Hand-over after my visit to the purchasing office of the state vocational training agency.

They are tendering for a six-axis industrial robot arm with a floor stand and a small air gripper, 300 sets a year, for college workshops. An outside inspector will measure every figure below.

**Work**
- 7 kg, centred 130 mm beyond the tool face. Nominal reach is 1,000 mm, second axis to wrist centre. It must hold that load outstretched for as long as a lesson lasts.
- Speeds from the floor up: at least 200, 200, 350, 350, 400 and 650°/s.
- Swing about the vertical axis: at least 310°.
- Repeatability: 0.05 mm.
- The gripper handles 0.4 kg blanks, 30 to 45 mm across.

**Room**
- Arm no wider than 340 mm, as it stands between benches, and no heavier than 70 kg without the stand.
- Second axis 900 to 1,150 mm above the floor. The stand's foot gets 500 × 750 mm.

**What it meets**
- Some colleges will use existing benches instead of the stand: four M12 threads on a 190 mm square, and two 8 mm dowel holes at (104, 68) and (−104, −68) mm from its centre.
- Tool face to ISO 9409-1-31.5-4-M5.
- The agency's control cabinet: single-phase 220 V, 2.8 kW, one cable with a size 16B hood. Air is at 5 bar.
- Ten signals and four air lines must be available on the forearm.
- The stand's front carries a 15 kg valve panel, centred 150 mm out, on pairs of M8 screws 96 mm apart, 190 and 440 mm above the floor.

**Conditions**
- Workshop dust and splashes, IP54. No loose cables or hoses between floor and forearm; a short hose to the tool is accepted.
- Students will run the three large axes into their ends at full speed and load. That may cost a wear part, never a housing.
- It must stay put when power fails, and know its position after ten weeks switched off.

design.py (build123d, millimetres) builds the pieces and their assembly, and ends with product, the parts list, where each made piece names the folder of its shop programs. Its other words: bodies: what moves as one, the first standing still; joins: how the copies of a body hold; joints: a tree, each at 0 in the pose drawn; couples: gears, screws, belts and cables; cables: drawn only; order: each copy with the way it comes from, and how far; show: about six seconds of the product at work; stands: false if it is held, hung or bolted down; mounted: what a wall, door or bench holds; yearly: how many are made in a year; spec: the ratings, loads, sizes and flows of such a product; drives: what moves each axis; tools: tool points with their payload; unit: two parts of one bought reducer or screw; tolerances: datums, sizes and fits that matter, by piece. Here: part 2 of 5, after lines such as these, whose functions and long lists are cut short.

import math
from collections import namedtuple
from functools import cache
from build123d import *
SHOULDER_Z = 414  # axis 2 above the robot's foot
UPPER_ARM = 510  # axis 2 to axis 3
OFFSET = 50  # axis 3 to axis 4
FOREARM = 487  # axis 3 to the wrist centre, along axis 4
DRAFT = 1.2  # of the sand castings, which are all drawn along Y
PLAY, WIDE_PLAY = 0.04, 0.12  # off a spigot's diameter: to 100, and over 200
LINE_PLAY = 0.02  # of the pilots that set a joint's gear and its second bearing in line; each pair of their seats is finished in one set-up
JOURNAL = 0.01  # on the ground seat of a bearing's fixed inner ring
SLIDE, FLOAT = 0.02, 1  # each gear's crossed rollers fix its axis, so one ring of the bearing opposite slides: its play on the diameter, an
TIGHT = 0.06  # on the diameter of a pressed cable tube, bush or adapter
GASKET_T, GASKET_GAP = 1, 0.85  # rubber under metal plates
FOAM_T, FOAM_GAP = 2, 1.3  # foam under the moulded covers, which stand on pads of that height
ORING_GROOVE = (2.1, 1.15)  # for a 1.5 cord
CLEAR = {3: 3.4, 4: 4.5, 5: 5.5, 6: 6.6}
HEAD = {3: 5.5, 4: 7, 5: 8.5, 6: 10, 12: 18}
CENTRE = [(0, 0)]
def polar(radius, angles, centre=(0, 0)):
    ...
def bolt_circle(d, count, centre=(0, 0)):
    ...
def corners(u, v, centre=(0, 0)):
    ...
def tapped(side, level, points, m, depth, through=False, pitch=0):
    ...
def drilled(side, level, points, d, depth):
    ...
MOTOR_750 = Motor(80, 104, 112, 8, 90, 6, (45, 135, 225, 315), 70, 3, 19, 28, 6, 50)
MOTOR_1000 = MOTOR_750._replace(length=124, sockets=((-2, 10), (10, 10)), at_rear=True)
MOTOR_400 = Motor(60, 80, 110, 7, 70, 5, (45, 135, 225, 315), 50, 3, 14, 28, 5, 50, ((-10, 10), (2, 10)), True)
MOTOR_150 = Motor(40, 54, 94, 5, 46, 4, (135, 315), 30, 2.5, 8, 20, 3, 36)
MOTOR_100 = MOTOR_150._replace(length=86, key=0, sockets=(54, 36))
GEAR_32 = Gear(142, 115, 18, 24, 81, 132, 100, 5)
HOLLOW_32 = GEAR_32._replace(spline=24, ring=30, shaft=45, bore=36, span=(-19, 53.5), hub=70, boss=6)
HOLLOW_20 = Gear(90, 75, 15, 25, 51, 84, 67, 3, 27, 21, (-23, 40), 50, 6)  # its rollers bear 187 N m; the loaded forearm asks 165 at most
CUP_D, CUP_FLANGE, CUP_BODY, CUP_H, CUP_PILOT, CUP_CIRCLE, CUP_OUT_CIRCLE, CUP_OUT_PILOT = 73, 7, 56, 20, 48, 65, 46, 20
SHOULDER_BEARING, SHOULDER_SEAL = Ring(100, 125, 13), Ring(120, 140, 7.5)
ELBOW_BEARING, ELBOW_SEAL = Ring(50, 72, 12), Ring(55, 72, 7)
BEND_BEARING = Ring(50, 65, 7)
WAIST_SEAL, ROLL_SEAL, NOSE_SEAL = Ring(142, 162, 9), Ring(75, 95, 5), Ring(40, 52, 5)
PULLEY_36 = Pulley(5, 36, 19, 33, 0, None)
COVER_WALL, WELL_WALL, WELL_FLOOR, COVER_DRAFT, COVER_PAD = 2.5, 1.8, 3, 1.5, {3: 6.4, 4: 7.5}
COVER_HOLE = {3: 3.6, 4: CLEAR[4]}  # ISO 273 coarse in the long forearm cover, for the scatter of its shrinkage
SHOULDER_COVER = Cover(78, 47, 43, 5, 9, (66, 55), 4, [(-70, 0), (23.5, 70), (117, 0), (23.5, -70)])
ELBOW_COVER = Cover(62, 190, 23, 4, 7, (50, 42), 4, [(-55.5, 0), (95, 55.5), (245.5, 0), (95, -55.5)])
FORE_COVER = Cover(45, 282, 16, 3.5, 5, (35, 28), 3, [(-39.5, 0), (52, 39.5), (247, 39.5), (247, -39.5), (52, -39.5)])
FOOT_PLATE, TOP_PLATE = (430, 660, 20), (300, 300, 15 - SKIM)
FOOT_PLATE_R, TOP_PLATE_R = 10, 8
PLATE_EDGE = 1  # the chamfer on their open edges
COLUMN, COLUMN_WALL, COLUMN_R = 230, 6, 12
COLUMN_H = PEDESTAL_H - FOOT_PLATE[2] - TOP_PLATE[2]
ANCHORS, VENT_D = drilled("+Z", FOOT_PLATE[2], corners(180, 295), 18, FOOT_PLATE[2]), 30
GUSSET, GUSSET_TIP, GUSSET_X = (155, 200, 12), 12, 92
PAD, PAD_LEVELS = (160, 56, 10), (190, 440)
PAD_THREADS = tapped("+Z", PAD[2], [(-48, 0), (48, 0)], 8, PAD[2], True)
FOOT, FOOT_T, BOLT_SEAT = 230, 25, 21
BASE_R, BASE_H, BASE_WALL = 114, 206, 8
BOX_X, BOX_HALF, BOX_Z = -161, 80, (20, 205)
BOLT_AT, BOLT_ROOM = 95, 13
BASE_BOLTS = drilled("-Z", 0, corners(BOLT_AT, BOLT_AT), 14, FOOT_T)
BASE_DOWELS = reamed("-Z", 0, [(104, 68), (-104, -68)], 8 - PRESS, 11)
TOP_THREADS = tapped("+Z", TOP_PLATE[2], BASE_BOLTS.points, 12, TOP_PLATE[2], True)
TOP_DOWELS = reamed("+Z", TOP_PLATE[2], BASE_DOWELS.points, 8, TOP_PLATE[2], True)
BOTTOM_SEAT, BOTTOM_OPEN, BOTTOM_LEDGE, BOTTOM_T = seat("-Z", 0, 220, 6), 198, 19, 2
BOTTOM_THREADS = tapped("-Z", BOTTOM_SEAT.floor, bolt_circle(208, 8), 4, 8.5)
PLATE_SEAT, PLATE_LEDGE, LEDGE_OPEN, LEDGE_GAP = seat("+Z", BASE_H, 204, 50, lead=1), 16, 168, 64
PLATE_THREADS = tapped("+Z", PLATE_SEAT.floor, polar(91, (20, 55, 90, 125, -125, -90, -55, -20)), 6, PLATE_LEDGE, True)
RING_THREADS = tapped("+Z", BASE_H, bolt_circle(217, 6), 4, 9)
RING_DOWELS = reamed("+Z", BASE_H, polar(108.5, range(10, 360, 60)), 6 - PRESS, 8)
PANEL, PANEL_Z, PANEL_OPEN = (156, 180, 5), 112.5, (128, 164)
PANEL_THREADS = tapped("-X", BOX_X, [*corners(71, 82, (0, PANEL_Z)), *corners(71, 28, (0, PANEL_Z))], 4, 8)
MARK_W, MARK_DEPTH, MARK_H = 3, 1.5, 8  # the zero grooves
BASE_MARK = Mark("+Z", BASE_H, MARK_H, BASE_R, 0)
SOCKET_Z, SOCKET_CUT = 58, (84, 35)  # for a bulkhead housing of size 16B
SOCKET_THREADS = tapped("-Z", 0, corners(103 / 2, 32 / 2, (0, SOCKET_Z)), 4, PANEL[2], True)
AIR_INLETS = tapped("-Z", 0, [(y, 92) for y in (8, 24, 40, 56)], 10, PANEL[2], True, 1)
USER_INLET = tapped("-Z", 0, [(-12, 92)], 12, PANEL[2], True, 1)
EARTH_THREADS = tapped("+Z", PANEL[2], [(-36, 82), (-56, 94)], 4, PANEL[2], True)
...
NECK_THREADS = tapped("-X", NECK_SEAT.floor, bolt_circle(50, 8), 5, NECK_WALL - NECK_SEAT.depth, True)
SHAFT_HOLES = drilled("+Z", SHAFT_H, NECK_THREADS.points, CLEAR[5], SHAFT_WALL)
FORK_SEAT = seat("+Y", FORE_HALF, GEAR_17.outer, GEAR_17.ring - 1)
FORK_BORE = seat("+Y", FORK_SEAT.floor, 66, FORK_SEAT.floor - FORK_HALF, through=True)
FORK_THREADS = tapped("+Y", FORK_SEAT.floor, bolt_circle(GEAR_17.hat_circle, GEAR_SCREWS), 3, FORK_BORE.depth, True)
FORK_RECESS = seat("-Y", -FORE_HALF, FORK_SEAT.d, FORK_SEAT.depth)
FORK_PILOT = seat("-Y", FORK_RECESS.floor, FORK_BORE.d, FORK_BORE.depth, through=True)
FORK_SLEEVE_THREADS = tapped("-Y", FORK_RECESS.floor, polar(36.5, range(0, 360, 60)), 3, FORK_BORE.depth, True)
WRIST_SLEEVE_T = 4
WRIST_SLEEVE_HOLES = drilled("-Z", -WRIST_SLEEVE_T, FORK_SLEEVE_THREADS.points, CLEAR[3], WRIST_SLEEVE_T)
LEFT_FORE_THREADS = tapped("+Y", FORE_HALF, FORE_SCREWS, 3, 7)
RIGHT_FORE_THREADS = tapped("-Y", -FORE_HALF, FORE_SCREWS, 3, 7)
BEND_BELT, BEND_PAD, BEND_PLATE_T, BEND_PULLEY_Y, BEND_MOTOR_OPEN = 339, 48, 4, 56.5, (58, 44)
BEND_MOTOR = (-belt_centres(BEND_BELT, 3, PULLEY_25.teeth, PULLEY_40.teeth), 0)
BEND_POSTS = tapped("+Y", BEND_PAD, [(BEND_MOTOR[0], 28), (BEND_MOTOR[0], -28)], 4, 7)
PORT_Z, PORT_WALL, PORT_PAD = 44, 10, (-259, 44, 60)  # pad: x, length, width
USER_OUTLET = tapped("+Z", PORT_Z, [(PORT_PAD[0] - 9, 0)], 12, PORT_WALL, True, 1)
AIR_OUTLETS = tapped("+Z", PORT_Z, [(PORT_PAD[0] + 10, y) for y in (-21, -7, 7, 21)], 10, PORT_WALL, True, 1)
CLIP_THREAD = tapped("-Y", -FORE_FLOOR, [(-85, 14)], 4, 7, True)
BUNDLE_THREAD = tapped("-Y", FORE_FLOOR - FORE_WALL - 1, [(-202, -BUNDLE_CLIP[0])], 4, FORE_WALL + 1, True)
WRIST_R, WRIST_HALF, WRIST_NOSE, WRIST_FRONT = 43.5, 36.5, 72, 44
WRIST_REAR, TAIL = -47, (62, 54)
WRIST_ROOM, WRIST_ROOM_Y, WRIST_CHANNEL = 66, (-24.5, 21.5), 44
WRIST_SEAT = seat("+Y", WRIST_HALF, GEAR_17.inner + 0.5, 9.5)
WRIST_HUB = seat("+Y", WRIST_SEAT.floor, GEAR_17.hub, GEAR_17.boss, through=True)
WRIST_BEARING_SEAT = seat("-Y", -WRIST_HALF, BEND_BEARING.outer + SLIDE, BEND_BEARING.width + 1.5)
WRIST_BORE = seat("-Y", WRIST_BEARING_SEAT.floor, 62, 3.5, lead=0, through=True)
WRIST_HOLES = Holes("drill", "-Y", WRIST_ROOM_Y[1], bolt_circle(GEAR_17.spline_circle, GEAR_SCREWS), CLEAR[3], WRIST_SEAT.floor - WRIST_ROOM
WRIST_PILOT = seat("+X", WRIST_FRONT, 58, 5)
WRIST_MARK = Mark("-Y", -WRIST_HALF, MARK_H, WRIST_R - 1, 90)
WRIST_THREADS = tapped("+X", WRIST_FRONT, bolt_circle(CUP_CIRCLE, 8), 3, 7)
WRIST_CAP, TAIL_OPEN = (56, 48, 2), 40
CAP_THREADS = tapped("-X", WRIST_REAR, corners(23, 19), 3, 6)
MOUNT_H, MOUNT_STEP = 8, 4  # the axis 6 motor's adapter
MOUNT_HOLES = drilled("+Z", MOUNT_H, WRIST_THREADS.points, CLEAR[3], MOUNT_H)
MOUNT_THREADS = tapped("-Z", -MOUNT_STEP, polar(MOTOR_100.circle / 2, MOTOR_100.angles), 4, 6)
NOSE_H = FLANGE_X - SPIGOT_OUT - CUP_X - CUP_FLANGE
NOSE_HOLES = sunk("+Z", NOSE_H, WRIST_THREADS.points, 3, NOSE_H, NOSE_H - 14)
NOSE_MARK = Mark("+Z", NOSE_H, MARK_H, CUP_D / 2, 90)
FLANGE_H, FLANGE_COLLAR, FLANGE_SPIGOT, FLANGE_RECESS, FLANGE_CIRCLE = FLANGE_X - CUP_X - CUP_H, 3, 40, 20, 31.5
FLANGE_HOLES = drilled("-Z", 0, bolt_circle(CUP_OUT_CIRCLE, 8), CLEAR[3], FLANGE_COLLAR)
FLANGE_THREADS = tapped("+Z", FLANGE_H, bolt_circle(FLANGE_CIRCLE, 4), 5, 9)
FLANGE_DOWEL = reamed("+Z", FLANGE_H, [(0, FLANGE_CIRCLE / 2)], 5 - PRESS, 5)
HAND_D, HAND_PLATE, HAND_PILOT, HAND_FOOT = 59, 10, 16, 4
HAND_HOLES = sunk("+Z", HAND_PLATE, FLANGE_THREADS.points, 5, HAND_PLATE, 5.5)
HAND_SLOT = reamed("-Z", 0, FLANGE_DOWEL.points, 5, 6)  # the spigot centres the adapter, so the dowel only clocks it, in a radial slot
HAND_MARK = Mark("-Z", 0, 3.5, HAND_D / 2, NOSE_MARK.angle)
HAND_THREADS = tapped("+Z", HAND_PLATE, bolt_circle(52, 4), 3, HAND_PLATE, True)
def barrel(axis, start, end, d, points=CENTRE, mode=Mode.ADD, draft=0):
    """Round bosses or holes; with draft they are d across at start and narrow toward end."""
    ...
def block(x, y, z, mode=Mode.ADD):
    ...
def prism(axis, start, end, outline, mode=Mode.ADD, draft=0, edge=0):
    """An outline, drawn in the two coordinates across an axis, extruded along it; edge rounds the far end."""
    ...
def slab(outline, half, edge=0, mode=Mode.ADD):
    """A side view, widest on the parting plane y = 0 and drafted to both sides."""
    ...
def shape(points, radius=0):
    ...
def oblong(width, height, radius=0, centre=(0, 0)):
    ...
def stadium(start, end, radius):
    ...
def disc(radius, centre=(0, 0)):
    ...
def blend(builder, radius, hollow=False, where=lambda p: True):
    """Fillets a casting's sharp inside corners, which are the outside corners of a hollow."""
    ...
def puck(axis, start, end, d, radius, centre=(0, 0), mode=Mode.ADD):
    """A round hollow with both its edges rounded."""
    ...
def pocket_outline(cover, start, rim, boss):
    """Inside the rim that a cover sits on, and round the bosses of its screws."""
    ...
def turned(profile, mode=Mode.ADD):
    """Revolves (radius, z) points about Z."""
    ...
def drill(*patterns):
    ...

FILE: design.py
def stop_groove(groove, centre=(0, 0)):
    with BuildSketch() as sketch:
        with BuildLine(mode=Mode.PRIVATE) as path:
            CenterArc(centre, groove.radius, groove.start, groove.end - groove.start)
        SlotArc(path.wire(), groove.width)
    return sketch.sketch


def groove_piece(groove, start, end, play=0, corner=0):
    """So much of a groove as lies between two angles, narrower by the play."""
    with BuildSketch() as piece:
        add(stop_groove(groove._replace(width=groove.width - play)))
        add(shape([(0, 0), *polar(2 * groove.radius, (start, (start + end) / 2, end))]), mode=Mode.INTERSECT)
        if corner:
            fillet(piece.vertices(), corner)
    return piece.sketch


def dowel_slot(holes, axis):
    (u, v), = holes.points
    return Pos(u, v) * Rot(0, 0, math.degrees(math.atan2(v - axis[1], u - axis[0]))) * stadium(-DOWEL_TRAVEL / 2, DOWEL_TRAVEL / 2, holes.d / 2)


def zero_marks(*marks):
    for mark in marks:
        groove = stadium(mark.radius - MARK_DEPTH + MARK_W / 2, mark.radius + MARK_W, MARK_W / 2)
        prism(mark.side[1], mark.level, mark.floor, Pos(*mark.centre) * Rot(0, 0, mark.angle) * groove, Mode.SUBTRACT)


# ================================================================ castings
@cache
def base_skin(stock=0):
    with BuildPart() as skin:
        barrel("Z", -10, BASE_H + 10, 2 * BASE_R)
        slab(shape([(BOX_X - 15, BOX_Z[0]), (0, BOX_Z[0]), (0, BOX_Z[1]), (BOX_X - 15, BOX_Z[1])]), BOX_HALF, 5)
        blend(skin, 3)
        with BuildPart():
            slab(shape([(-FOOT / 2 - 2.5, -10), (FOOT / 2 + 4.5, -10), (FOOT / 2 + 4.5, FOOT_T), (-FOOT / 2 - 2.5, FOOT_T)]), FOOT / 2)
            prism("Z", -10, FOOT_T, oblong(FOOT + 10, FOOT, 12, (1, 0)), Mode.INTERSECT)
        if stock:
            slab(shape([(BOX_X - stock, -stock), (FOOT, -stock), (FOOT, BASE_H + stock), (BOX_X - stock, BASE_H + stock)]), FOOT / 2 + 1, mode=Mode.INTERSECT)
        else:
            block((BOX_X, FOOT / 2), (-FOOT, FOOT), (0, BASE_H), Mode.INTERSECT)
    return skin.part


@cache
def base_room():
    """The hollow of the base."""
    inner, ledge = BASE_R - BASE_WALL, PLATE_SEAT.floor - PLATE_LEDGE
    with BuildPart() as room:
        barrel("Z", -10, BOTTOM_LEDGE, BOTTOM_OPEN)
        puck("Z", BOTTOM_LEDGE, ledge, 2 * inner, 3.5)
        barrel("Z", ledge, BASE_H, LEDGE_OPEN)
        puck("Z", PLATE_SEAT.floor + 2, BASE_H + 15, PLATE_SEAT.d - 4, 3)
        with BuildPart(mode=Mode.ADD):  # no ledge where the motor hangs
            barrel("Z", ledge - 5, PLATE_SEAT.floor + 8, PLATE_SEAT.d - 4)
            block((-BASE_R, 0), (-LEDGE_GAP, LEDGE_GAP), (0, BASE_H), Mode.INTERSECT)
        with BuildPart(mode=Mode.ADD):
            prism("X", -60, BOX_X + 12, oblong(2 * (BOX_HALF - BASE_WALL), BOX_Z[1] - BOX_Z[0] - 2 * BASE_WALL - 2, 6, (0, PANEL_Z)), edge=3)
            barrel("Z", ledge, BASE_H, 2 * BASE_R, mode=Mode.SUBTRACT)
        prism("X", BOX_X - 10, BOX_X + 13, oblong(*PANEL_OPEN, 8, (0, PANEL_Z)))
    return room.part


def make_base():
    with BuildPart() as base:
        add(base_skin())
        add(base_room(), mode=Mode.SUBTRACT)
        for i, j in corners(1, 1):  # seats for the holding-down bolts
            prism("Y", j * (BOLT_AT - BOLT_ROOM), j * FOOT, Pos(0, BOLT_SEAT + 5) * stadium(*sorted((i * (BOLT_AT - BOLT_ROOM + 1), i * FOOT)), 5), Mode.SUBTRACT)
        drill(BOTTOM_SEAT, PLATE_SEAT, BASE_BOLTS, BASE_DOWELS, BOTTOM_THREADS, PLATE_THREADS, RING_THREADS, RING_DOWELS, PANEL_THREADS)
        zero_marks(BASE_MARK)
    return base.part


def pad_seat(end):
    """Where the rear (0) or the front (1) pad of the shoulder lies on the turret; X runs along the beam as it meets the pad."""
    sign = 2 * end - 1
    beam = Pos(0, SHOULDER_PAD_Y, SHOULDER_Z) * Rot(0, SHOULDER_RANGE[end] + sign * (OVERRUN - 90), 0)
    return beam * Pos(sign * SHOULDER_PAD_AT[end], 0, -BEAM_R - SHOULDER_PAD[2])


@cache
def turret_skin(side):
    """The turret's round skirt and, on that side, one cheek of its fork."""
    bottom, sweep = TURRET_Z - 10, polar(FLARE_R, (180, 215, 245), (CHEEK_R + FLARE_R, FLARE_Z))
    with BuildSketch() as outline:
        with BuildLine():
            CenterArc(SHOULDER, CHEEK_R, 0, 90)
            Line((CHEEK_R, SHOULDER_Z), sweep[0])
            ThreePointArc(*sweep)
            Polyline(sweep[2], (sweep[2][0], bottom), (0, bottom), (0, SHOULDER_Z + CHEEK_R))
        make_face()
        mirror(about=Plane.YZ)
    with BuildPart() as skin:
        turned([(0, bottom), (BASE_R - 1, bottom), (BASE_R - 1, SKIRT_Z), (126, DECK_Z), (131, 360), (131, 500), (0, 500)])
        block((-FOOT, FOOT), (-CHEEK_OUT, CHEEK_OUT), (bottom, 500), Mode.INTERSECT)
        turned([(0, bottom), (BASE_R, bottom), (BASE_R, SKIRT_Z + 3), (CHEEK_OUT - 4, 278), (0, 278)])
        slab(outline.sketch, BASE_R + 2, mode=Mode.INTERSECT)
        with BuildPart(mode=Mode.SUBTRACT):  # the fork's gap, above a deck that falls away for the arm's swing
            block((-FOOT, FOOT), (side * CHEEK_IN, -side * FOOT), (SKIRT_Z, 510))
            slab(shape([(DECK_REAR - 70, DECK_Z - 51), (DECK_REAR - 70, bottom), (DECK_FRONT + 70, bottom), (DECK_FRONT + 70, DECK_Z - 51),
                        (DECK_FRONT, DECK_Z), (DECK_REAR, DECK_Z)]), BASE_R + 3, mode=Mode.SUBTRACT)
        blend(skin, 4, where=lambda p: abs(p.Y - side * CHEEK_IN) < 0.01)
        barrel("Y", side * (CHEEK_IN + 1), side * CHEEK_BOSS, 2 * CHEEK_R - 4, [SHOULDER], draft=DRAFT)
        if side > 0:  # a horn at the rear and a pocket at the front carry the pads
            with BuildPart(mode=Mode.PRIVATE) as horn:
                prism("Z", 0, -HORN_H, oblong(SHOULDER_PAD[0] + 2, SHOULDER_PAD[1] + 2, 4), draft=-2)
            add(pad_seat(0) * horn.part)
            blend(skin, 3, where=lambda p: -CHEEK_R - 10 < p.X < 0 and abs(p.Y - SHOULDER_PAD_Y) < SHOULDER_PAD[1] / 2 + 5 and 260 < p.Z < DECK_Z + 1)
            with BuildPart(mode=Mode.PRIVATE) as pocket:
                prism("Z", SHOULDER_PAD[2], 0, oblong(*PAD_POCKET, 6), edge=3)
            add(pad_seat(1) * pocket.part, mode=Mode.SUBTRACT)
    return skin.part


@cache
def cheek_channel(side):
    """The cable way up a cheek, with its window under the cover."""
    with BuildPart() as channel:
        prism("Y", side * CHANNEL_Y[0], side * CHANNEL_Y[1], shape([(36, 247), (36, 284), (62, 292), (62, CHANNEL_TOP), (-62, CHANNEL_TOP), (-62, 292), (-36, 284), (-36, 247)], 5))
        blend(channel, 3, True)
        prism("Y", side * (CHANNEL_Y[1] - 4), side * (CHEEK_OUT + 6), oblong(*CHEEK_WINDOW[:2], 8, (0, CHEEK_WINDOW[2])))
        prism("Y", side * (CHEEK_IN - JOINT_WALL - 4), side * (CHANNEL_Y[0] + 6), oblong(*JOINT_WINDOW[:2], 8, (0, JOINT_WINDOW[2])))
        barrel("Y", side * CHEEK_OUT, side * (CHEEK_OUT - 12), 13, [SHOULDER_SCREWS[2]], Mode.SUBTRACT)
    return channel.part


@cache
def turret_room():
    """The wiring pocket in the turret."""
    half = [(96, TURRET_FLOOR), (96, 243), (82, 260), (-DECK_REAR - 4, DECK_Z - 8)]
    with BuildPart() as room:
        prism("Y", JOINT_WALL - CHEEK_IN, CHEEK_IN + 2, shape(half + [(-x, z) for x, z in half[::-1]], 4))
        barrel("Z", TURRET_Z, DECK_Z, 2 * (BASE_R - BASE_WALL), mode=Mode.INTERSECT)
        blend(room, 3, True)
        barrel("Z", TURRET_Z, DECK_Z, STOP_BOSS, WAIST_STOP.points, Mode.SUBTRACT)
        with BuildPart(mode=Mode.PRIVATE) as floor:
            prism("Y", SHOULDER_PAD_Y - PAD_POCKET[1] / 2 - PAD_FLOOR, FOOT, oblong(PAD_POCKET[0] + 2 * PAD_FLOOR, 4 * PAD_FLOOR, PAD_FLOOR, (0, PAD_FLOOR)))
        add(pad_seat(1) * floor.part, mode=Mode.SUBTRACT)
        prism("Z", TURRET_Z, DECK_Z, Pos(0, SHOULDER_PAD_Y - 4) * stadium(PAD_PROP[0], BASE_R, PAD_PROP[1] / 2), Mode.SUBTRACT)
        add(cheek_channel(1))
        prism("Y", -CHEEK_IN - 6, JOINT_WALL - CHEEK_IN + 1, oblong(*JOINT_WINDOW[:2], 8, (0, JOINT_WINDOW[2])))
        barrel("Z", TURRET_Z - 10, TURRET_FLOOR + 1, TURRET_BORE.d - 5)
    return room.part


def make_turret():
    with BuildPart() as turret:
        add(turret_skin(1))
        block((-FOOT, FOOT), (-FOOT, FOOT), (0, TURRET_Z), Mode.SUBTRACT)
        block((-FOOT, FOOT), (-FOOT, -CHEEK_IN), (JOINT_Z, SHOULDER_Z), Mode.SUBTRACT)
        add(turret_room(), mode=Mode.SUBTRACT)
        drill(TURRET_SEAT, TUBE_SEAT, TURRET_BORE, TURRET_THREADS, WAIST_STOP, CHEEK_SEAT, CHEEK_THREADS, GREASE_PORT, JOINT_THREADS, JOINT_DOWEL, LEFT_CHEEK_THREADS)
        zero_marks(TURRET_MARK)
    return turret.part


@cache
def support_skin():
    with BuildPart() as skin:
        add(turret_skin(-1))
        with BuildPart(mode=Mode.INTERSECT):
            prism("Y", -CHEEK_IN, -BASE_R - 5, shape([(-FOOT, JOINT_Z + JOINT_SEAM), (FOOT, JOINT_Z + JOINT_SEAM), (FOOT, 520), (-FOOT, 520)]), draft=DRAFT)
            block((-FOOT, FOOT), (-CHEEK_IN, 0), (DECK_Z + 10, 510))
    return skin.part


def make_shoulder_support():
    with BuildPart() as support:
        add(support_skin())
        add(cheek_channel(-1), mode=Mode.SUBTRACT)
        drill(SUPPORT_RECESS, SUPPORT_SEAL_SEAT, SUPPORT_SEAT, SUPPORT_BORE, SUPPORT_HOLES, RIGHT_CHEEK_THREADS, CHEEK_CLAMP_THREADS, SUPPORT_EARTH)
        prism("Y", SUPPORT_SLOT.level, SUPPORT_SLOT.floor, dowel_slot(SUPPORT_SLOT, SHOULDER), Mode.SUBTRACT)
        zero_marks(SUPPORT_MARK)
    return support.part


@cache
def pod_skin(side, stock=0):
    """One of the two oval arms that carry the elbow."""
    waist = BEAM_HALF + POD_EDGE + 1
    outline = stadium(BEAM_END, UPPER_ARM, POD_R - waist * math.tan(math.radians(DRAFT)))
    with BuildPart() as pod:
        prism("Y", side * waist, side * (POD_OUT + stock), outline, draft=DRAFT)
        prism("Y", side * waist, side * BEAM_HALF, outline, draft=DRAFT, edge=POD_EDGE)
    return pod.part


@cache
def pod_room(side, stock=0):
    """The belt's or the harness's room under an elbow cover."""
    with BuildPart() as room:
        prism("Y", side * (POD_OUT + 4), side * POD_FLOOR, pocket_outline(ELBOW_COVER, BEAM_END, POD_RIM, 13), draft=2, edge=3)
        if side > 0:
            prism("Y", POD_FLOOR - 1, POD_FACE.floor + 2, oblong(2 * POD_R - 10, 3 * POD_R, 0, (UPPER_ARM + 6, 0)), Mode.SUBTRACT, 2)
            barrel("Y", POD_FLOOR - 1, POD_PAD + stock, 17, ELBOW_POSTS.points, Mode.SUBTRACT, 2)
            barrel("Y", POD_FLOOR - 1, POD_PAD - 3, 17, polar(55, (120, -120), KNEE), Mode.SUBTRACT, 2)
        else:
            prism("Y", 1 - POD_FLOOR, -STOP_RIB, oblong(3 * POD_R, 3 * POD_R, 0, (UPPER_ARM + POD_R / 2 + 2, 0)), Mode.SUBTRACT, 2)  # a thicker floor under the stop groove
            barrel("Y", 1 - STOP_RIB, STRUT_BORE.floor, STRUT_BOSS, [TIP], Mode.SUBTRACT, 2)
            blend(room, 2.5, True, lambda p: abs(p.Y + STOP_RIB) < 0.01 and (p - Vector(UPPER_ARM, -STOP_RIB, 0)).length < STRUT_BOSS / 2 + 1)
    return room.part


def beam_outline(start, radius):
    """The beam from start to its round end, which has a flat toward the folded forearm."""
    with BuildSketch() as outline:
        add(stadium(start, BEAM_END, radius) if start < BEAM_END else disc(radius, KNEE))
        add(Pos(*KNEE) * Rot(0, 0, -KNEE_TURN) * oblong(2 * KNEE_CUT, 4 * radius, 0, (radius, 0)), mode=Mode.SUBTRACT)
        fillet(outline.vertices().filter_by(lambda v: v.X > BEAM_END - radius and v.Y < -1), KNEE_ROUND)
    return outline.sketch


@cache
def upper_arm_skin(stock=0):
    with BuildSketch() as outline:
        add(beam_outline(0, BEAM_R))
        Circle(CHEEK_R - 2)
        fillet(outline.vertices().filter_by_position(Axis.X, 1, CHEEK_R - 10), 30)
    with BuildPart() as skin:
        slab(outline.sketch, BEAM_HALF, BEAM_EDGE)
        slab(disc(CHEEK_R), HUB_HALF + 4)
        blend(skin, 3)
        block((-FOOT, UPPER_ARM), (-HUB_HALF - stock, HUB_HALF + stock), (-FOOT, FOOT), Mode.INTERSECT)
        prism("Y", 0, BEAM_HALF + 1, beam_outline(BEAM_END, BEAM_R - 1), draft=DRAFT)
        prism("Y", 0, -BEAM_HALF - stock, beam_outline(BEAM_END, BEAM_R - 1), draft=DRAFT)
        add(pod_skin(1, stock))
    return skin.part


@cache
def upper_arm_room(stock=0):
    """The hollow of beam and hub."""
    with BuildPart() as room:
        slab(beam_outline(CHEEK_R, BEAM_R - BEAM_WALL), BEAM_HALF - BEAM_WALL, 6)
        barrel("Y", HUB_LEFT_BORE.floor, HUB_HALF, 2 * CHEEK_R - 4, mode=Mode.SUBTRACT)
        barrel("Y", HUB_RIGHT_BORE.floor, -HUB_HALF, HUB_ROOM + 4, mode=Mode.SUBTRACT)
        barrel("Y", KNEE_THREADS.floor, -HUB_HALF, 2 * BEAM_R + 12, [KNEE], Mode.SUBTRACT)
        blend(room, 2.5, True, lambda p: p.X > BEAM_END - BEAM_R - 10)
        barrel("Z", BEAM_R - BEAM_WALL + 1, LIFT_THREAD.floor, 52, LIFT_THREAD.points, Mode.SUBTRACT, 45)
        puck("Y", HUB_RIGHT_BORE.floor, HUB_LEFT_BORE.floor, HUB_ROOM, 3)
        barrel("Y", -HUB_HALF - 4, HUB_HALF + 4, HUB_LEFT_BORE.d - 4)
        barrel("Y", 0, -BEAM_HALF - 4, KNEE_OPEN, [KNEE])
        add(pod_room(1, stock))
        prism("Y", 0, POD_OUT, oblong(*ELBOW_MOTOR_OPEN, 20, (BEAM_END - 6, 0)))
    return room.part


def make_upper_arm():
    with BuildPart() as arm:
        add(upper_arm_skin())
        add(upper_arm_room(), mode=Mode.SUBTRACT)
        drill(HUB_SEAT, HUB_LEFT_BORE, HUB_THREADS, HUB_RIGHT_BORE, SLEEVE_THREADS, KNEE_THREADS, KNEE_DOWEL, LIFT_SEAT, LIFT_THREAD)
        drill(POD_RECESS, POD_SEAT, POD_BORE, POD_FACE, POD_HOLES, ELBOW_PADS, ELBOW_POSTS, LEFT_POD_THREADS)
        zero_marks(HUB_MARK)
    return arm.part


def make_elbow_support():
    with BuildPart() as support:
        add(pod_skin(-1))
        add(pod_room(-1), mode=Mode.SUBTRACT)
        barrel("Y", 1 - BEAM_HALF, -POD_FLOOR - 1, KNEE_OPEN, [KNEE], Mode.SUBTRACT)
        for groove in (ELBOW_GROOVE, ELBOW_SLOT):
            prism("Y", -BEAM_HALF, -BEAM_HALF - groove.depth, stop_groove(groove, TIP), Mode.SUBTRACT)
        prism("Y", STRUT_SLOT.level, STRUT_SLOT.floor, dowel_slot(STRUT_SLOT, TIP), Mode.SUBTRACT)
        drill(STRUT_SEAT, STRUT_BORE, STRUT_HOLES, STRUT_SADDLE_THREADS, STRUT_COUPLER_THREADS, RIGHT_POD_THREADS)
        zero_marks(STRUT_MARK)
    return support.part


@cache
def elbow_skin(stock=0):
    rear, front = ELBOW_REAR - 3, ELBOW_FRONT + 20
    with BuildPart() as skin:
        slab(shape([(rear, 8), (-20, ELBOW_Z[0]), (front, ELBOW_Z[0]), (front, ELBOW_Z[1]), (ELBOW_BROW[0], ELBOW_Z[1]), (rear, ELBOW_BROW[1])], 10), ELBOW_HALF, ELBOW_EDGE)
        slab(disc(ELBOW_HUB_R), ELBOW_HUB_HALF + 4)
        blend(skin, 3)
        block((-FOOT, FOOT), (-ELBOW_HUB_HALF - stock, ELBOW_HUB_HALF + stock), (-FOOT, FOOT), Mode.INTERSECT)
        if stock:
            slab(oblong(200, 300, 0, (ELBOW_FRONT + stock + 1.5 - 100, 0)), ELBOW_HUB_HALF + 5, mode=Mode.INTERSECT)
        else:
            block((ELBOW_FRONT, front), (-80, 80), (-80, 120), Mode.SUBTRACT)
            block((ELBOW_REAR, rear - 5), (-80, 80), (LID_FOOT, 120), Mode.SUBTRACT)
    return skin.part


@cache
def elbow_room():
    """The hollow of the elbow housing."""
    rear, front, low, high = ELBOW_REAR + LID_WALL, ELBOW_FRONT + 10, ELBOW_Z[0] + ELBOW_WALL, ELBOW_Z[1] - ELBOW_WALL
    with BuildPart() as room:
        slab(shape([(rear, low), (front, low), (front, high), (ELBOW_BROW[0] + 1, high), (rear, ELBOW_BROW[1] - 2)], 6), ELBOW_HALF - ELBOW_WALL, 4)
        slab(disc(ELBOW_HUB_R - 7), ELBOW_HALF - ELBOW_WALL - 1, 4)
        barrel("Y", ELBOW_THREADS.floor, ELBOW_HUB_HALF, 2 * ELBOW_HUB_R - 2, mode=Mode.SUBTRACT)
        barrel("Y", ELBOW_BORE.floor, -ELBOW_HUB_HALF, ELBOW_RECESS.d + 6, mode=Mode.SUBTRACT)
        barrel("Y", ELBOW_STOP.floor + 7, -ELBOW_HUB_HALF, ELBOW_PIN_BOSS, ELBOW_STOP.points, Mode.SUBTRACT)
        for y, z in FRONT_THREADS.points:  # corner bosses and a sill for the gear housing's screws and dowels
            prism("X", ELBOW_FRONT - FRONT_BOSS_H, front + 1, oblong(24, 24, 6, (y + math.copysign(6, y), z + math.copysign(6, z - OFFSET))), Mode.SUBTRACT)
        block((ELBOW_FRONT - FRONT_BOSS_H + 3, front + 1), (-ELBOW_HALF, ELBOW_HALF), (ELBOW_Z[0], 6), Mode.SUBTRACT)
        blend(room, 2.5, True, lambda p: p.Z > 80 and ELBOW_FRONT - FRONT_BOSS_H - 1 < p.X)
        barrel("Y", 0, -ELBOW_HUB_HALF - 4, ELBOW_BORE.d - 4)
        prism("X", ELBOW_REAR - 8, rear + 1, oblong(*LID_OPEN, 6, (0, LID_Z)))
    return room.part


def make_elbow_housing():
    with BuildPart() as housing:
        add(elbow_skin())
        add(elbow_room(), mode=Mode.SUBTRACT)
        drill(ELBOW_SEAT, WEB_BORE, ELBOW_THREADS, ELBOW_RECESS, ELBOW_BORE, ELBOW_SLEEVE_THREADS, ELBOW_STOP, LID_THREADS, FRONT_THREADS, FRONT_DOWELS)
        zero_marks(ELBOW_MARK)
    return housing.part


def case_reliefs():
    width, height, r = CASE_RELIEF
    return [oblong(width, height, r, (y + math.copysign(width / 2 - r, y), z + math.copysign(height / 2 - r, z - OFFSET))) for y, z in CASE_HOLES.points]


def make_gear_housing():
    with BuildPart() as case:
        prism("X", ELBOW_FRONT, CASE_FRONT, oblong(2 * ELBOW_HALF, CASE_Z[1] - CASE_Z[0], CASE_R, (0, sum(CASE_Z) / 2)))
        chamfer(case.edges().group_by(Axis.X)[-1], CASE_CHAMFER)
        barrel("X", CASE_FRONT, COLLAR_FRONT, COLLAR_D, [ROLL])
        for relief in case_reliefs():
            prism("X", CASE_FRONT, CASE_HOLES.level, relief, Mode.SUBTRACT)
        drill(CASE_SEAT, CASE_ROOM, CASE_PILOT, CASE_BORE, CASE_HOLES, CASE_GEAR_HOLES, CASE_DOWEL, ROLL_POSTS)
        prism("X", CASE_SLOT.level, CASE_SLOT.floor, dowel_slot(CASE_SLOT, *CASE_DOWEL.points), Mode.SUBTRACT)
        zero_marks(COLLAR_MARK)
    return case.part


@cache
def fork_gap():
    with BuildPart() as gap:
        block((FORK_ROOT - ROOT_R, FORE_R + 10), (-FORK_HALF, FORK_HALF), (-FORE_R - 10, FORE_R + 10))
        prism("Y", -FORE_HALF, FORE_HALF, oblong(100, 2 * FORE_R + 1, ROOT_R, (FORK_ROOT - 50, 0)), Mode.SUBTRACT)
    return gap.part

@cache
def forearm_skin(stock=0):
    """The forearm before its fork is opened."""
    with BuildPart() as skin:
        slab(stadium(-FORE_COVER.length, 0, FORE_R), FORE_HALF + stock)
        slab(oblong(120, 2 * FORE_R, 11, (FORE_REAR - 1 + 60, 0)), FORE_HALF - 4, 8)
        barrel("X", NECK_X - 2 * stock, -FORE_COVER.length, NECK_D)
        blend(skin, 2.5)
        if stock:
            slab(oblong(2 * FOREARM, FOOT, 0, (NECK_X - 2 * stock + 0.1 + FOREARM, 0)), FOOT, mode=Mode.INTERSECT)
    return skin.part


@cache
def forearm_pocket(side, stock=0):
    """The belt's or the cables' room under a forearm cover."""
    with BuildPart() as pocket:
        prism("Y", side * (FORE_HALF + 4), side * FORE_FLOOR, pocket_outline(FORE_COVER, -FORE_COVER.length, FORE_RIM, 10.5), draft=2, edge=3)
        if side > 0:
            barrel("Y", FORE_FLOOR - 1, BEND_PAD + stock, 17, BEND_POSTS.points, Mode.SUBTRACT, 2)
    return pocket.part


@cache
def forearm_room():
    """The hollow of the forearm."""
    rear, front = FORE_REAR + FORE_WALL + 2, FORK_ROOT - FORE_WALL - 1
    with BuildPart() as room:
        slab(oblong(front - rear, 2 * (FORE_R - FORE_WALL), ROOT_R - FORE_WALL, ((rear + front) / 2, 0)), FORE_FLOOR - FORE_WALL - 1, 5)
        prism("Z", PORT_Z - PORT_WALL, PORT_Z, oblong(PORT_PAD[1], 2 * FORE_HALF, 0, (PORT_PAD[0], 0)), Mode.SUBTRACT)
        barrel("Y", FORE_FLOOR, FORK_HALF - 3, 24, BEND_POSTS.points, Mode.SUBTRACT)
        puck("X", NECK_X + NECK_WALL, rear + 25, NECK_D - 14, 3)
        barrel("X", NECK_X - 8, rear, NECK_OPEN)
        prism("Y", 0, -FORE_HALF, oblong(FORE_WINDOW[1] - FORE_WINDOW[0], FORE_WINDOW[2], 20, (sum(FORE_WINDOW[:2]) / 2, 0)))
        prism("Y", 0, FORE_HALF, oblong(*BEND_MOTOR_OPEN, 6, (BEND_MOTOR[0] - 5, 0)))
    return room.part


def make_forearm():
    with BuildPart() as forearm:
        add(forearm_skin())
        for hollow in (fork_gap(), forearm_room(), forearm_pocket(1), forearm_pocket(-1)):
            add(hollow, mode=Mode.SUBTRACT)
        prism("Z", PORT_Z, FORE_R + 1, oblong(*PORT_PAD[1:], 9, (PORT_PAD[0], 0)), Mode.SUBTRACT)
        drill(NECK_SEAT, NECK_BORE, NECK_THREADS, FORK_SEAT, FORK_BORE, FORK_THREADS, FORK_RECESS, FORK_PILOT, FORK_SLEEVE_THREADS)
        drill(LEFT_FORE_THREADS, RIGHT_FORE_THREADS, BEND_POSTS, USER_OUTLET, AIR_OUTLETS, CLIP_THREAD, BUNDLE_THREAD)
        zero_marks(NECK_MARK, FORK_MARK)
    return forearm.part


@cache
def wrist_skin(stock=0):
    with BuildPart() as skin:
        slab(disc(WRIST_R), WRIST_HALF + 4)
        barrel("X", 0, WRIST_FRONT + 10, WRIST_NOSE)
        slab(oblong(60, TAIL[1], 0, (WRIST_REAR + 10, 0)), TAIL[0] / 2, 4)
        blend(skin, 2.5)
        if stock:
            slab(oblong(WRIST_FRONT - WRIST_REAR + 2 * stock + 2, 120, 0, ((WRIST_FRONT + WRIST_REAR) / 2, 0)), WRIST_HALF + stock, mode=Mode.INTERSECT)
        else:
            block((WRIST_REAR, WRIST_FRONT), (-WRIST_HALF, WRIST_HALF), (-60, 60), Mode.INTERSECT)
    return skin.part


@cache
def wrist_room():
    """The axis 6 motor's room."""
    with BuildPart() as room:
        puck("Y", *WRIST_ROOM_Y, WRIST_ROOM, 2.5)
        prism("X", WRIST_FRONT + 8, -26, oblong(WRIST_ROOM_Y[1] - WRIST_ROOM_Y[0], WRIST_CHANNEL, 6, (sum(WRIST_ROOM_Y) / 2, 0)), edge=3)
        barrel("X", WRIST_REAR - 8, 0, TAIL_OPEN)
        barrel("Y", 0, -WRIST_HALF - 4, WRIST_BORE.d - 4)
    return room.part


def make_wrist_body():
    with BuildPart() as wrist:
        add(wrist_skin())
        add(wrist_room(), mode=Mode.SUBTRACT)
        drill(WRIST_SEAT, WRIST_HUB, WRIST_BEARING_SEAT, WRIST_BORE, WRIST_HOLES, WRIST_PILOT, WRIST_THREADS, CAP_THREADS)
        zero_marks(WRIST_MARK)
    return wrist.part


# ================================================================ covers
def cover_body(cover, wall=0):
    """A cover's outer body: a rounded shoulder, a bevel and a flat crown. With a wall, the room under it."""
    slope = math.tan(math.radians(COVER_DRAFT))
    rim, top, shoulder = cover.radius - wall, cover.height - wall, cover.height - cover.rise - wall
    with BuildSketch() as section:
        Polygon((0, 0), (rim, 0), (rim - shoulder * slope, shoulder), (cover.bevel[0] - wall / 4, shoulder), (cover.bevel[1] - wall / 4, top), (0, top), align=None)
        fillet(section.vertices().sort_by(Axis.X)[-2], cover.edge - wall)
    with BuildPart() as body:
        revolve(Plane.YZ * section.sketch, Axis.Z, 180)
        extrude(Plane.YZ * section.sketch, cover.length / 2, dir=(1, 0, 0))
        extrude((Plane.YZ * section.sketch).mirror(Plane.XZ), cover.length / 2, dir=(1, 0, 0))
        mirror(about=Plane.YZ.offset(cover.length / 2))
    return body.part


def cover_wells(cover):
    """The screws' wells and holes."""
    r = HEAD[cover.m] / 2 + 0.3
    with BuildPart() as well:
        turned([(0, -FOAM_GAP), (COVER_HOLE[cover.m] / 2, -FOAM_GAP), (COVER_HOLE[cover.m] / 2, WELL_FLOOR), (r, WELL_FLOOR),
                (r + cover.height * math.tan(math.radians(0.8)), cover.height + WELL_FLOOR), (0, cover.height + WELL_FLOOR)])
    return [Pos(*p) * well.part for p in cover.screws]


def cover_room(cover):
    with BuildPart() as room:
        add(cover_body(cover, COVER_WALL))
        barrel("Z", 0, cover.height, HEAD[cover.m] + 0.6 + 2 * WELL_WALL, cover.screws, Mode.SUBTRACT, -0.8)
    return room.part


def cover_pads(cover, mode=Mode.ADD):
    """The screws clamp through these, and they limit the foam's squeeze."""
    barrel("Z", 0, -FOAM_GAP, COVER_PAD[cover.m], cover.screws, mode, COVER_DRAFT)


def make_cover(cover):
    with BuildPart() as shell:
        add(cover_body(cover))
        add(cover_room(cover), mode=Mode.SUBTRACT)
        cover_pads(cover)
        add(cover_wells(cover), mode=Mode.SUBTRACT)
    return shell.part


def make_shoulder_cover():
    return make_cover(SHOULDER_COVER)


def make_elbow_cover():
    return make_cover(ELBOW_COVER)


def make_forearm_cover():
    return make_cover(FORE_COVER)


# ================================================================ turned pieces but for the waist ring, the nose and the tool flange
def stepped(outside, inside, lead=0.5):
    """A section from (diameter, from, to) steps along Z, with its outer corners chamfered; inside is empty for a solid piece."""
    inside = inside or [(0, outside[0][1], outside[-1][2])]
    points = [(d / 2, z) for d, *span in outside for z in span] + [(d / 2, z) for d, *span in inside[::-1] for z in span[::-1]]
    profile = []
    for a, b, c in zip(points[-1:] + points, points, points[1:] + points[:1]):
        first, second = Vector(b) - Vector(a), Vector(c) - Vector(b)
        if b[0] and first.cross(second).Z > 0 and abs(first.dot(second)) < 1e-6 and min(first.length, second.length) > 2 * lead + 0.1:
            profile += [tuple(Vector(b) - first.normalized() * lead)[:2], tuple(Vector(b) + second.normalized() * lead)[:2]]
        else:
            profile.append(b)
    return profile


def motor_pilot(motor, start, end):
    """The bore for a motor's pilot, behind a step for its O-ring."""
    width, depth = ORING_GROOVE
    return [(motor.pilot + 2 * width, start, start + depth), (motor.pilot, start + depth, end)]


GEAR_PLATE = stepped([(PLATE_SEAT.d - WIDE_PLAY, 0, GEAR_PLATE_T)], [(HOLLOW_32.hub + 2, 0, GEAR_PLATE_WEB), (GEAR_32.inner, GEAR_PLATE_WEB, GEAR_PLATE_T)])
WAIST_RING = stepped([(PLATE_SEAT.d - WIDE_PLAY, -WAIST_RING_SPIGOT, 0), (WAIST_RING_D, 0, WAIST_RING_H)],
                     [(WAIST_SEAL.outer - 10, -WAIST_RING_SPIGOT, WAIST_RING_H - WAIST_SEAL.width), (WAIST_SEAL.outer, WAIST_RING_H - WAIST_SEAL.width, WAIST_RING_H)])
WAIST_TUBE_END = WAIST_PULLEY_Z - PULLEY_36.width - 4 - TUBE_SEAT.floor
WAIST_TUBE = stepped([(PULLEY_36.bore - 2, WAIST_TUBE_END, -TUBE_SEAT.depth), (TUBE_SEAT.d - 0.5, -TUBE_SEAT.depth, 0), (TURRET_BORE.d + TIGHT, 0, TURRET_BORE.depth)],
                     [(WAIST_TUBE_BORE, WAIST_TUBE_END, TURRET_BORE.depth)])
BUSH = stepped([(STOP_BUSH[0] + TIGHT, -STOP_BUSH[1], 0)], [])
ADAPTER = stepped([(HUB_LEFT_BORE.d + TIGHT, 0, ADAPTER_STEP), (HUB_SEAT.d - 2, ADAPTER_STEP, ADAPTER_H)],
                  [*motor_pilot(MOTOR_1000, 0, ADAPTER_WEB), (GEAR_32.inner, ADAPTER_WEB, ADAPTER_H)])
SHOULDER_BEARING_AT = -SUPPORT_SEAT.floor - HUB_HALF - SHOULDER_BEARING.width
SHOULDER_SLEEVE_H = SHOULDER_BEARING_AT + SHOULDER_BEARING.width + 1
SHOULDER_SEAL_AT = -SUPPORT_SEAL_SEAT.floor - HUB_HALF
SHOULDER_SLEEVE = stepped([(HUB_RIGHT_BORE.d - LINE_PLAY, -3, 0), (141, 0, SHOULDER_SLEEVE_T), (SHOULDER_SEAL.bore, SHOULDER_SLEEVE_T, SHOULDER_SEAL_AT + 3),
                           (SHOULDER_BEARING.bore + 5, SHOULDER_SEAL_AT + 3, SHOULDER_BEARING_AT - FLOAT), (SHOULDER_BEARING.bore - SLIDE, SHOULDER_BEARING_AT - FLOAT, SHOULDER_SLEEVE_H)],
                          [(SHOULDER_SLEEVE_BORE, -3, SHOULDER_SLEEVE_H)])[:-2]
SHOULDER_SLEEVE += [(SHOULDER_SLEEVE_BORE / 2, SHOULDER_SLEEVE_H - 9), (SHOULDER_SLEEVE_BORE / 2 + 2, SHOULDER_BEARING_AT),
                    (SHOULDER_SLEEVE_ROOM / 2, 10.5), (SHOULDER_SLEEVE_ROOM / 2, -3)]  # opened out round the motor for the harness
CLAMP_THREADS = tapped("+Z", SHOULDER_SLEEVE_H, bolt_circle(94, 4), 3, 5)
ELBOW_BEARING_AT = ELBOW_RECESS.floor - STRUT_SEAT.floor - ELBOW_BEARING.width
ELBOW_SLEEVE_H = ELBOW_BEARING_AT + ELBOW_BEARING.width + 0.5
ELBOW_SLEEVE = stepped([(ELBOW_BORE.d - LINE_PLAY, -ELBOW_BORE.depth, 0), (ELBOW_RECESS.d - 0.5, 0, ELBOW_SLEEVE_T), (ELBOW_SEAL.bore, ELBOW_SLEEVE_T, ELBOW_BEARING_AT - FLOAT),
                        (ELBOW_BEARING.bore - SLIDE, ELBOW_BEARING_AT - FLOAT, ELBOW_SLEEVE_H)], [(SLEEVE_BORE, -ELBOW_BORE.depth, ELBOW_SLEEVE_H)])
ROLL_TRACK_END = SHAFT_H - NECK_SEAT.depth - 0.5
FOREARM_SHAFT = stepped([(HOLLOW_20.outer, 0, SHAFT_FLANGE), (ROLL_SEAL.bore, SHAFT_FLANGE, ROLL_TRACK_END), (SHAFT_SPIGOT - PLAY, ROLL_TRACK_END, SHAFT_H)],
                        [(SHAFT_ROOM, 0, SHAFT_H - SHAFT_WALL), (SHAFT_HOLE, SHAFT_H - SHAFT_WALL, SHAFT_H - SHAFT_RECESS[1]), (SHAFT_RECESS[0], SHAFT_H - SHAFT_RECESS[1], SHAFT_H)])
ROLL_TUBE = [(max(r, ROLL_TUBE_BORE / 2), z) for r, z in stepped([(HOLLOW_20.bore - 0.6, -ROLL_TUBE_LENGTH, 0), (SHAFT_HOLE + TIGHT, 0, SHAFT_WALL - SHAFT_RECESS[1]),
                                                                  (SHAFT_RECESS[0] - 0.5, SHAFT_WALL - SHAFT_RECESS[1], SHAFT_WALL)], [], 0.3)]
ROLL_SPACER = [(max(r, CLEAR[4] / 2), z) for r, z in stepped([(ROLL_POST_D, 0, ROLL_POST)], [], 0.3)]
BEND_BEARING_AT = -FORK_RECESS.floor - WRIST_HALF
WRIST_SLEEVE = stepped([(FORK_RECESS.d - 1, -WRIST_SLEEVE_T, 0), (FORK_PILOT.d - LINE_PLAY, 0, FORK_PILOT.depth), (BEND_BEARING.bore + 3, FORK_PILOT.depth, BEND_BEARING_AT),
                        (BEND_BEARING.bore + JOURNAL, BEND_BEARING_AT, BEND_BEARING_AT + BEND_BEARING.width)], [(SLEEVE_BORE, -WRIST_SLEEVE_T, BEND_BEARING_AT + BEND_BEARING.width)])
WRIST_TUBE_BORE, WRIST_TUBE_H = SLEEVE_BORE - 4, WRIST_BORE.floor - FORK_RECESS.floor + WRIST_SLEEVE_T
WRIST_TUBE = stepped([(WRIST_BORE.d + TIGHT, 0, WRIST_BORE.depth), (BEND_BEARING.outer - 0.5, WRIST_BORE.depth, WRIST_BORE.depth + 1), (SLEEVE_BORE - 1, WRIST_BORE.depth + 1, WRIST_TUBE_H)],
                     [(WRIST_TUBE_BORE, 0, WRIST_TUBE_H)])
MOUNT = stepped([(WRIST_PILOT.d - PLAY, -MOUNT_STEP, 0), (CUP_D, 0, MOUNT_H)], [*motor_pilot(MOTOR_100, -MOUNT_STEP, MOUNT_H - 2.5), (CUP_PILOT, MOUNT_H - 2.5, MOUNT_H)])
NOSE_SEAL_AT = NOSE_H - NOSE_SEAL.width
NOSE = stepped([(CUP_D, 0, NOSE_H)], [(CUP_BODY, 0, NOSE_SEAL_AT - 1), (NOSE_SEAL.outer - 5, NOSE_SEAL_AT - 1, NOSE_SEAL_AT), (NOSE_SEAL.outer, NOSE_SEAL_AT, NOSE_H)])
TOOL_FLANGE = stepped([(CUP_OUT_PILOT - PLAY, -2.5, 0), (CUP_BODY - 3, 0, FLANGE_COLLAR), (FLANGE_SPIGOT, FLANGE_COLLAR, FLANGE_H)],
                      [(0, -2.5, FLANGE_H - 4), (FLANGE_RECESS, FLANGE_H - 4, FLANGE_H)])
HAND_ADAPTER = stepped([(FLANGE_RECESS - PLAY, -3, 0), (HAND_D, 0, HAND_PLATE)], [(HAND_PILOT, -3, HAND_PLATE)])


def make_round(profile, *holes):
    with BuildPart() as piece:
        turned(profile)
        drill(*holes)
    return piece.part


def make_gear_plate():
    return make_round(GEAR_PLATE, *GEAR_PLATE_HOLES, WAIST_POSTS, GUIDE_POSTS, PLATE_EARTH)


def dog_pocket():
    return groove_piece(WAIST_SLOT._replace(width=WAIST_POCKET.width), WAIST_POCKET.start, WAIST_POCKET.end, corner=DOG_CORNER)


def make_waist_ring():
    with BuildPart() as ring:
        turned(WAIST_RING)
        for groove in (WAIST_GROOVE, WAIST_SLOT):
            prism("Z", WAIST_RING_H, WAIST_RING_H - groove.depth, stop_groove(groove), Mode.SUBTRACT)
        prism("Z", WAIST_RING_H, WAIST_RING_H - WAIST_POCKET.depth, dog_pocket(), Mode.SUBTRACT)
        drill(WAIST_RING_HOLES, WAIST_RING_DOWELS)
    return ring.part


def make_waist_cable_tube():
    return make_round(WAIST_TUBE)


def make_stop_bush():
    return make_round(BUSH, BUSH_BORE)


def make_shoulder_adapter():
    return make_round(ADAPTER, *ADAPTER_HOLES, ADAPTER_THREADS)


def make_shoulder_sleeve():
    return make_round(SHOULDER_SLEEVE, SHOULDER_SLEEVE_HOLES, CLAMP_THREADS)


def make_elbow_sleeve():
    return make_round(ELBOW_SLEEVE, ELBOW_SLEEVE_HOLES)


def make_forearm_shaft():
    return make_round(FOREARM_SHAFT, SHAFT_THREADS, SHAFT_HOLES)


def make_roll_cable_tube():
    with BuildPart() as tube:
        turned(ROLL_TUBE)
        for end, radius in zip((0, -1), ROLL_TUBE_MOUTHS):
            fillet(tube.faces().sort_by(Axis.Z)[end].inner_wires()[0].edges(), radius)
    return tube.part


def make_roll_standoff():
    return make_round(ROLL_SPACER)


def make_wrist_cable_tube():
    return make_round(WRIST_TUBE)


def make_wrist_sleeve():
    return make_round(WRIST_SLEEVE, WRIST_SLEEVE_HOLES)


def make_wrist_adapter():
    return make_round(MOUNT, MOUNT_HOLES, MOUNT_THREADS)


def make_nose():
    with BuildPart() as nose:
        turned(NOSE)
        drill(NOSE_HOLES)
        zero_marks(NOSE_MARK)
    return nose.part


def make_tool_flange():
    return make_round(TOOL_FLANGE, FLANGE_HOLES, FLANGE_THREADS, FLANGE_DOWEL)


def make_gripper_adapter():
    with BuildPart() as adapter:
        turned(HAND_ADAPTER)
        drill(HAND_HOLES, HAND_THREADS)
        prism("Z", HAND_SLOT.level, HAND_SLOT.floor, dowel_slot(HAND_SLOT, *CENTRE), Mode.SUBTRACT)
        zero_marks(HAND_MARK)
    return adapter.part


# ================================================================ pieces from plate and sheet
def make_plate(outline, thickness, *holes, windows=()):
    with BuildPart() as plate:
        extrude(outline, thickness, dir=(0, 0, 1))
        for window in windows:
            prism("Z", 0, thickness, window, Mode.SUBTRACT)
        for pattern in holes:
            barrel("Z", 0, thickness, pattern.d, pattern.points, Mode.SUBTRACT)
    return plate.part


def clearance(threads, offset=(0, 0)):
    return drilled("+Z", 0, [(u + offset[0], v + offset[1]) for u, v in threads.points], CLEAR[threads.d], 0)


def make_foot_plate():
    with BuildPart() as plate:
        add(make_plate(oblong(*FOOT_PLATE[:2], FOOT_PLATE_R), FOOT_PLATE[2], ANCHORS))
        chamfer(plate.faces().sort_by(Axis.Z)[-1].edges(), PLATE_EDGE)
        barrel("Z", 0, FOOT_PLATE[2], VENT_D, mode=Mode.SUBTRACT)
    return plate.part


def make_top_plate():
    with BuildPart() as plate:
        add(make_plate(oblong(*TOP_PLATE[:2], TOP_PLATE_R), TOP_PLATE[2], TOP_THREADS, TOP_DOWELS))
        chamfer([edge for face in plate.faces().filter_by(Axis.Z) for edge in face.outer_wire().edges()], PLATE_EDGE)
    return plate.part


def make_column():
    inner = COLUMN - 2 * COLUMN_WALL
    with BuildPart() as column:
        add(make_plate(oblong(COLUMN, COLUMN, COLUMN_R), COLUMN_H, windows=[oblong(inner, inner, COLUMN_R - COLUMN_WALL)]))
        drill(LINE_THREADS)
    return column.part


def make_gusset():
    width, height, thickness = GUSSET
    return make_plate(shape([(0, GUSSET_TIP), (GUSSET_TIP, 0), (width, 0), (width, GUSSET_TIP), (GUSSET_TIP, height), (0, height)]), thickness)


def make_pad():
    return make_plate(oblong(*PAD[:2], 3), PAD[2], PAD_THREADS)


def make_bottom_plate():
    return make_plate(disc(BOTTOM_SEAT.d / 2 - 1), BOTTOM_T, clearance(BOTTOM_THREADS))


def make_bottom_gasket():
    return make_plate(disc(BOTTOM_SEAT.d / 2 - 1), GASKET_T, clearance(BOTTOM_THREADS), windows=[disc(BOTTOM_OPEN / 2 - 1)])


PANEL_THREADED = [SOCKET_THREADS, AIR_INLETS, USER_INLET, EARTH_THREADS, BOARD_THREADS, HATCH_THREADS, BRACKET_THREADS]


def hatch_window():
    with BuildSketch() as window:
        for size in HATCH_OPEN:
            add(oblong(*size, 0, CELLS_AT))
        fillet(window.vertices(), 2)
    return window.sketch


def make_connector_panel():
    return make_plate(oblong(*PANEL[:2], 6, (0, PANEL_Z)), PANEL[2], clearance(PANEL_THREADS), *PANEL_THREADED, windows=[oblong(*SOCKET_CUT, 3, (0, SOCKET_Z)), hatch_window()])


def make_battery_hatch():
    return make_plate(oblong(*HATCH[:2], 5, CELLS_AT), HATCH[2], clearance(HATCH_THREADS), CELL_THREADS)


def make_hatch_gasket():
    return make_plate(oblong(*HATCH[:2], 5, CELLS_AT), GASKET_T, clearance(HATCH_THREADS), windows=[hatch_window()])


def make_coupler_bracket():
    foot, width, leg = BRACKET
    with BuildSketch() as section:
        Polygon((0, 0), (foot, 0), (foot, BRACKET_T), (BRACKET_T, BRACKET_T), (BRACKET_T, leg), (0, leg), align=None)
        for corner, radius in (((BRACKET_T, BRACKET_T), BRACKET_T), ((0, 0), 2 * BRACKET_T)):
            fillet(section.vertices().sort_by_distance(corner)[0], radius)
    with BuildPart() as bracket:
        prism("Y", -width / 2, width / 2, section.sketch)
        drill(BRACKET_HOLES, BASE_COUPLER_THREADS)
    return bracket.part


def make_panel_gasket():
    return make_plate(oblong(*PANEL[:2], 6, (0, PANEL_Z)), GASKET_T, clearance(PANEL_THREADS), windows=[oblong(*PANEL_OPEN, 8, (0, PANEL_Z))])


def make_cover_gasket(cover, rim):
    with BuildSketch() as window:
        add(stadium(0, cover.length, cover.radius - rim))
        with Locations(cover.screws):
            Circle(COVER_PAD[cover.m] / 2 + 2.5, mode=Mode.SUBTRACT)
    return make_plate(stadium(0, cover.length, cover.radius), FOAM_T, drilled("+Z", 0, cover.screws, COVER_PAD[cover.m] + 0.4, 0), windows=[window.sketch])


def make_shoulder_gasket():
    return make_cover_gasket(SHOULDER_COVER, 6)


def make_elbow_gasket():
    return make_cover_gasket(ELBOW_COVER, 5.5)


def make_forearm_gasket():
    return make_cover_gasket(FORE_COVER, 4.5)


def make_elbow_lid():
    return make_plate(oblong(*LID[:2], 6, (0, LID_Z)), LID[2], clearance(LID_THREADS))


def make_wrist_cap():
    return make_plate(oblong(*WRIST_CAP[:2], 5), WRIST_CAP[2], clearance(CAP_THREADS))


def make_lid_gasket():
    return make_plate(oblong(*LID[:2], 6, (0, LID_Z)), GASKET_T, clearance(LID_THREADS), windows=[oblong(*LID_OPEN, 6, (0, LID_Z))])


def make_cap_gasket():
    return make_plate(oblong(*WRIST_CAP[:2], 5), GASKET_T, clearance(CAP_THREADS), windows=[disc(TAIL_OPEN / 2)])


def motor_threads(motor, thickness, centre=(0, 0)):
    return tapped("+Z", thickness, polar(motor.circle / 2, motor.angles, centre), motor.m, thickness, True)


def slots(points, width, angle=0):
    """For tensioning a belt: 3 mm of travel."""
    return [Pos(*p) * Rot(0, 0, angle) * stadium(-1.5, 1.5, width / 2) for p in points]

WAIST_MOTOR_THREADS = motor_threads(MOTOR_750, WAIST_PLATE_T, WAIST_MOTOR)
ELBOW_MOTOR_THREADS = motor_threads(MOTOR_400, ELBOW_PLATE_T)
ROLL_MOTOR_THREADS = motor_threads(MOTOR_150, ROLL_PLATE_T)
BEND_MOTOR_THREADS = motor_threads(MOTOR_150, BEND_PLATE_T)


def make_waist_motor_plate():
    rear, front = WAIST_PLATE_X
    outline = shape([(front, 63), (-84, 63), (rear, 40), (rear, -40), (-84, -63), (front, -63)], 5)
    with BuildPart() as plate:
        add(make_plate(outline, WAIST_PLATE_T, WAIST_MOTOR_THREADS, windows=[disc(MOTOR_750.pilot / 2 + 0.2, WAIST_MOTOR), *slots(WAIST_POSTS.points, SHOULDER_SCREW[0] + 0.5)]))
        drill(BAR_THREADS)
    return plate.part
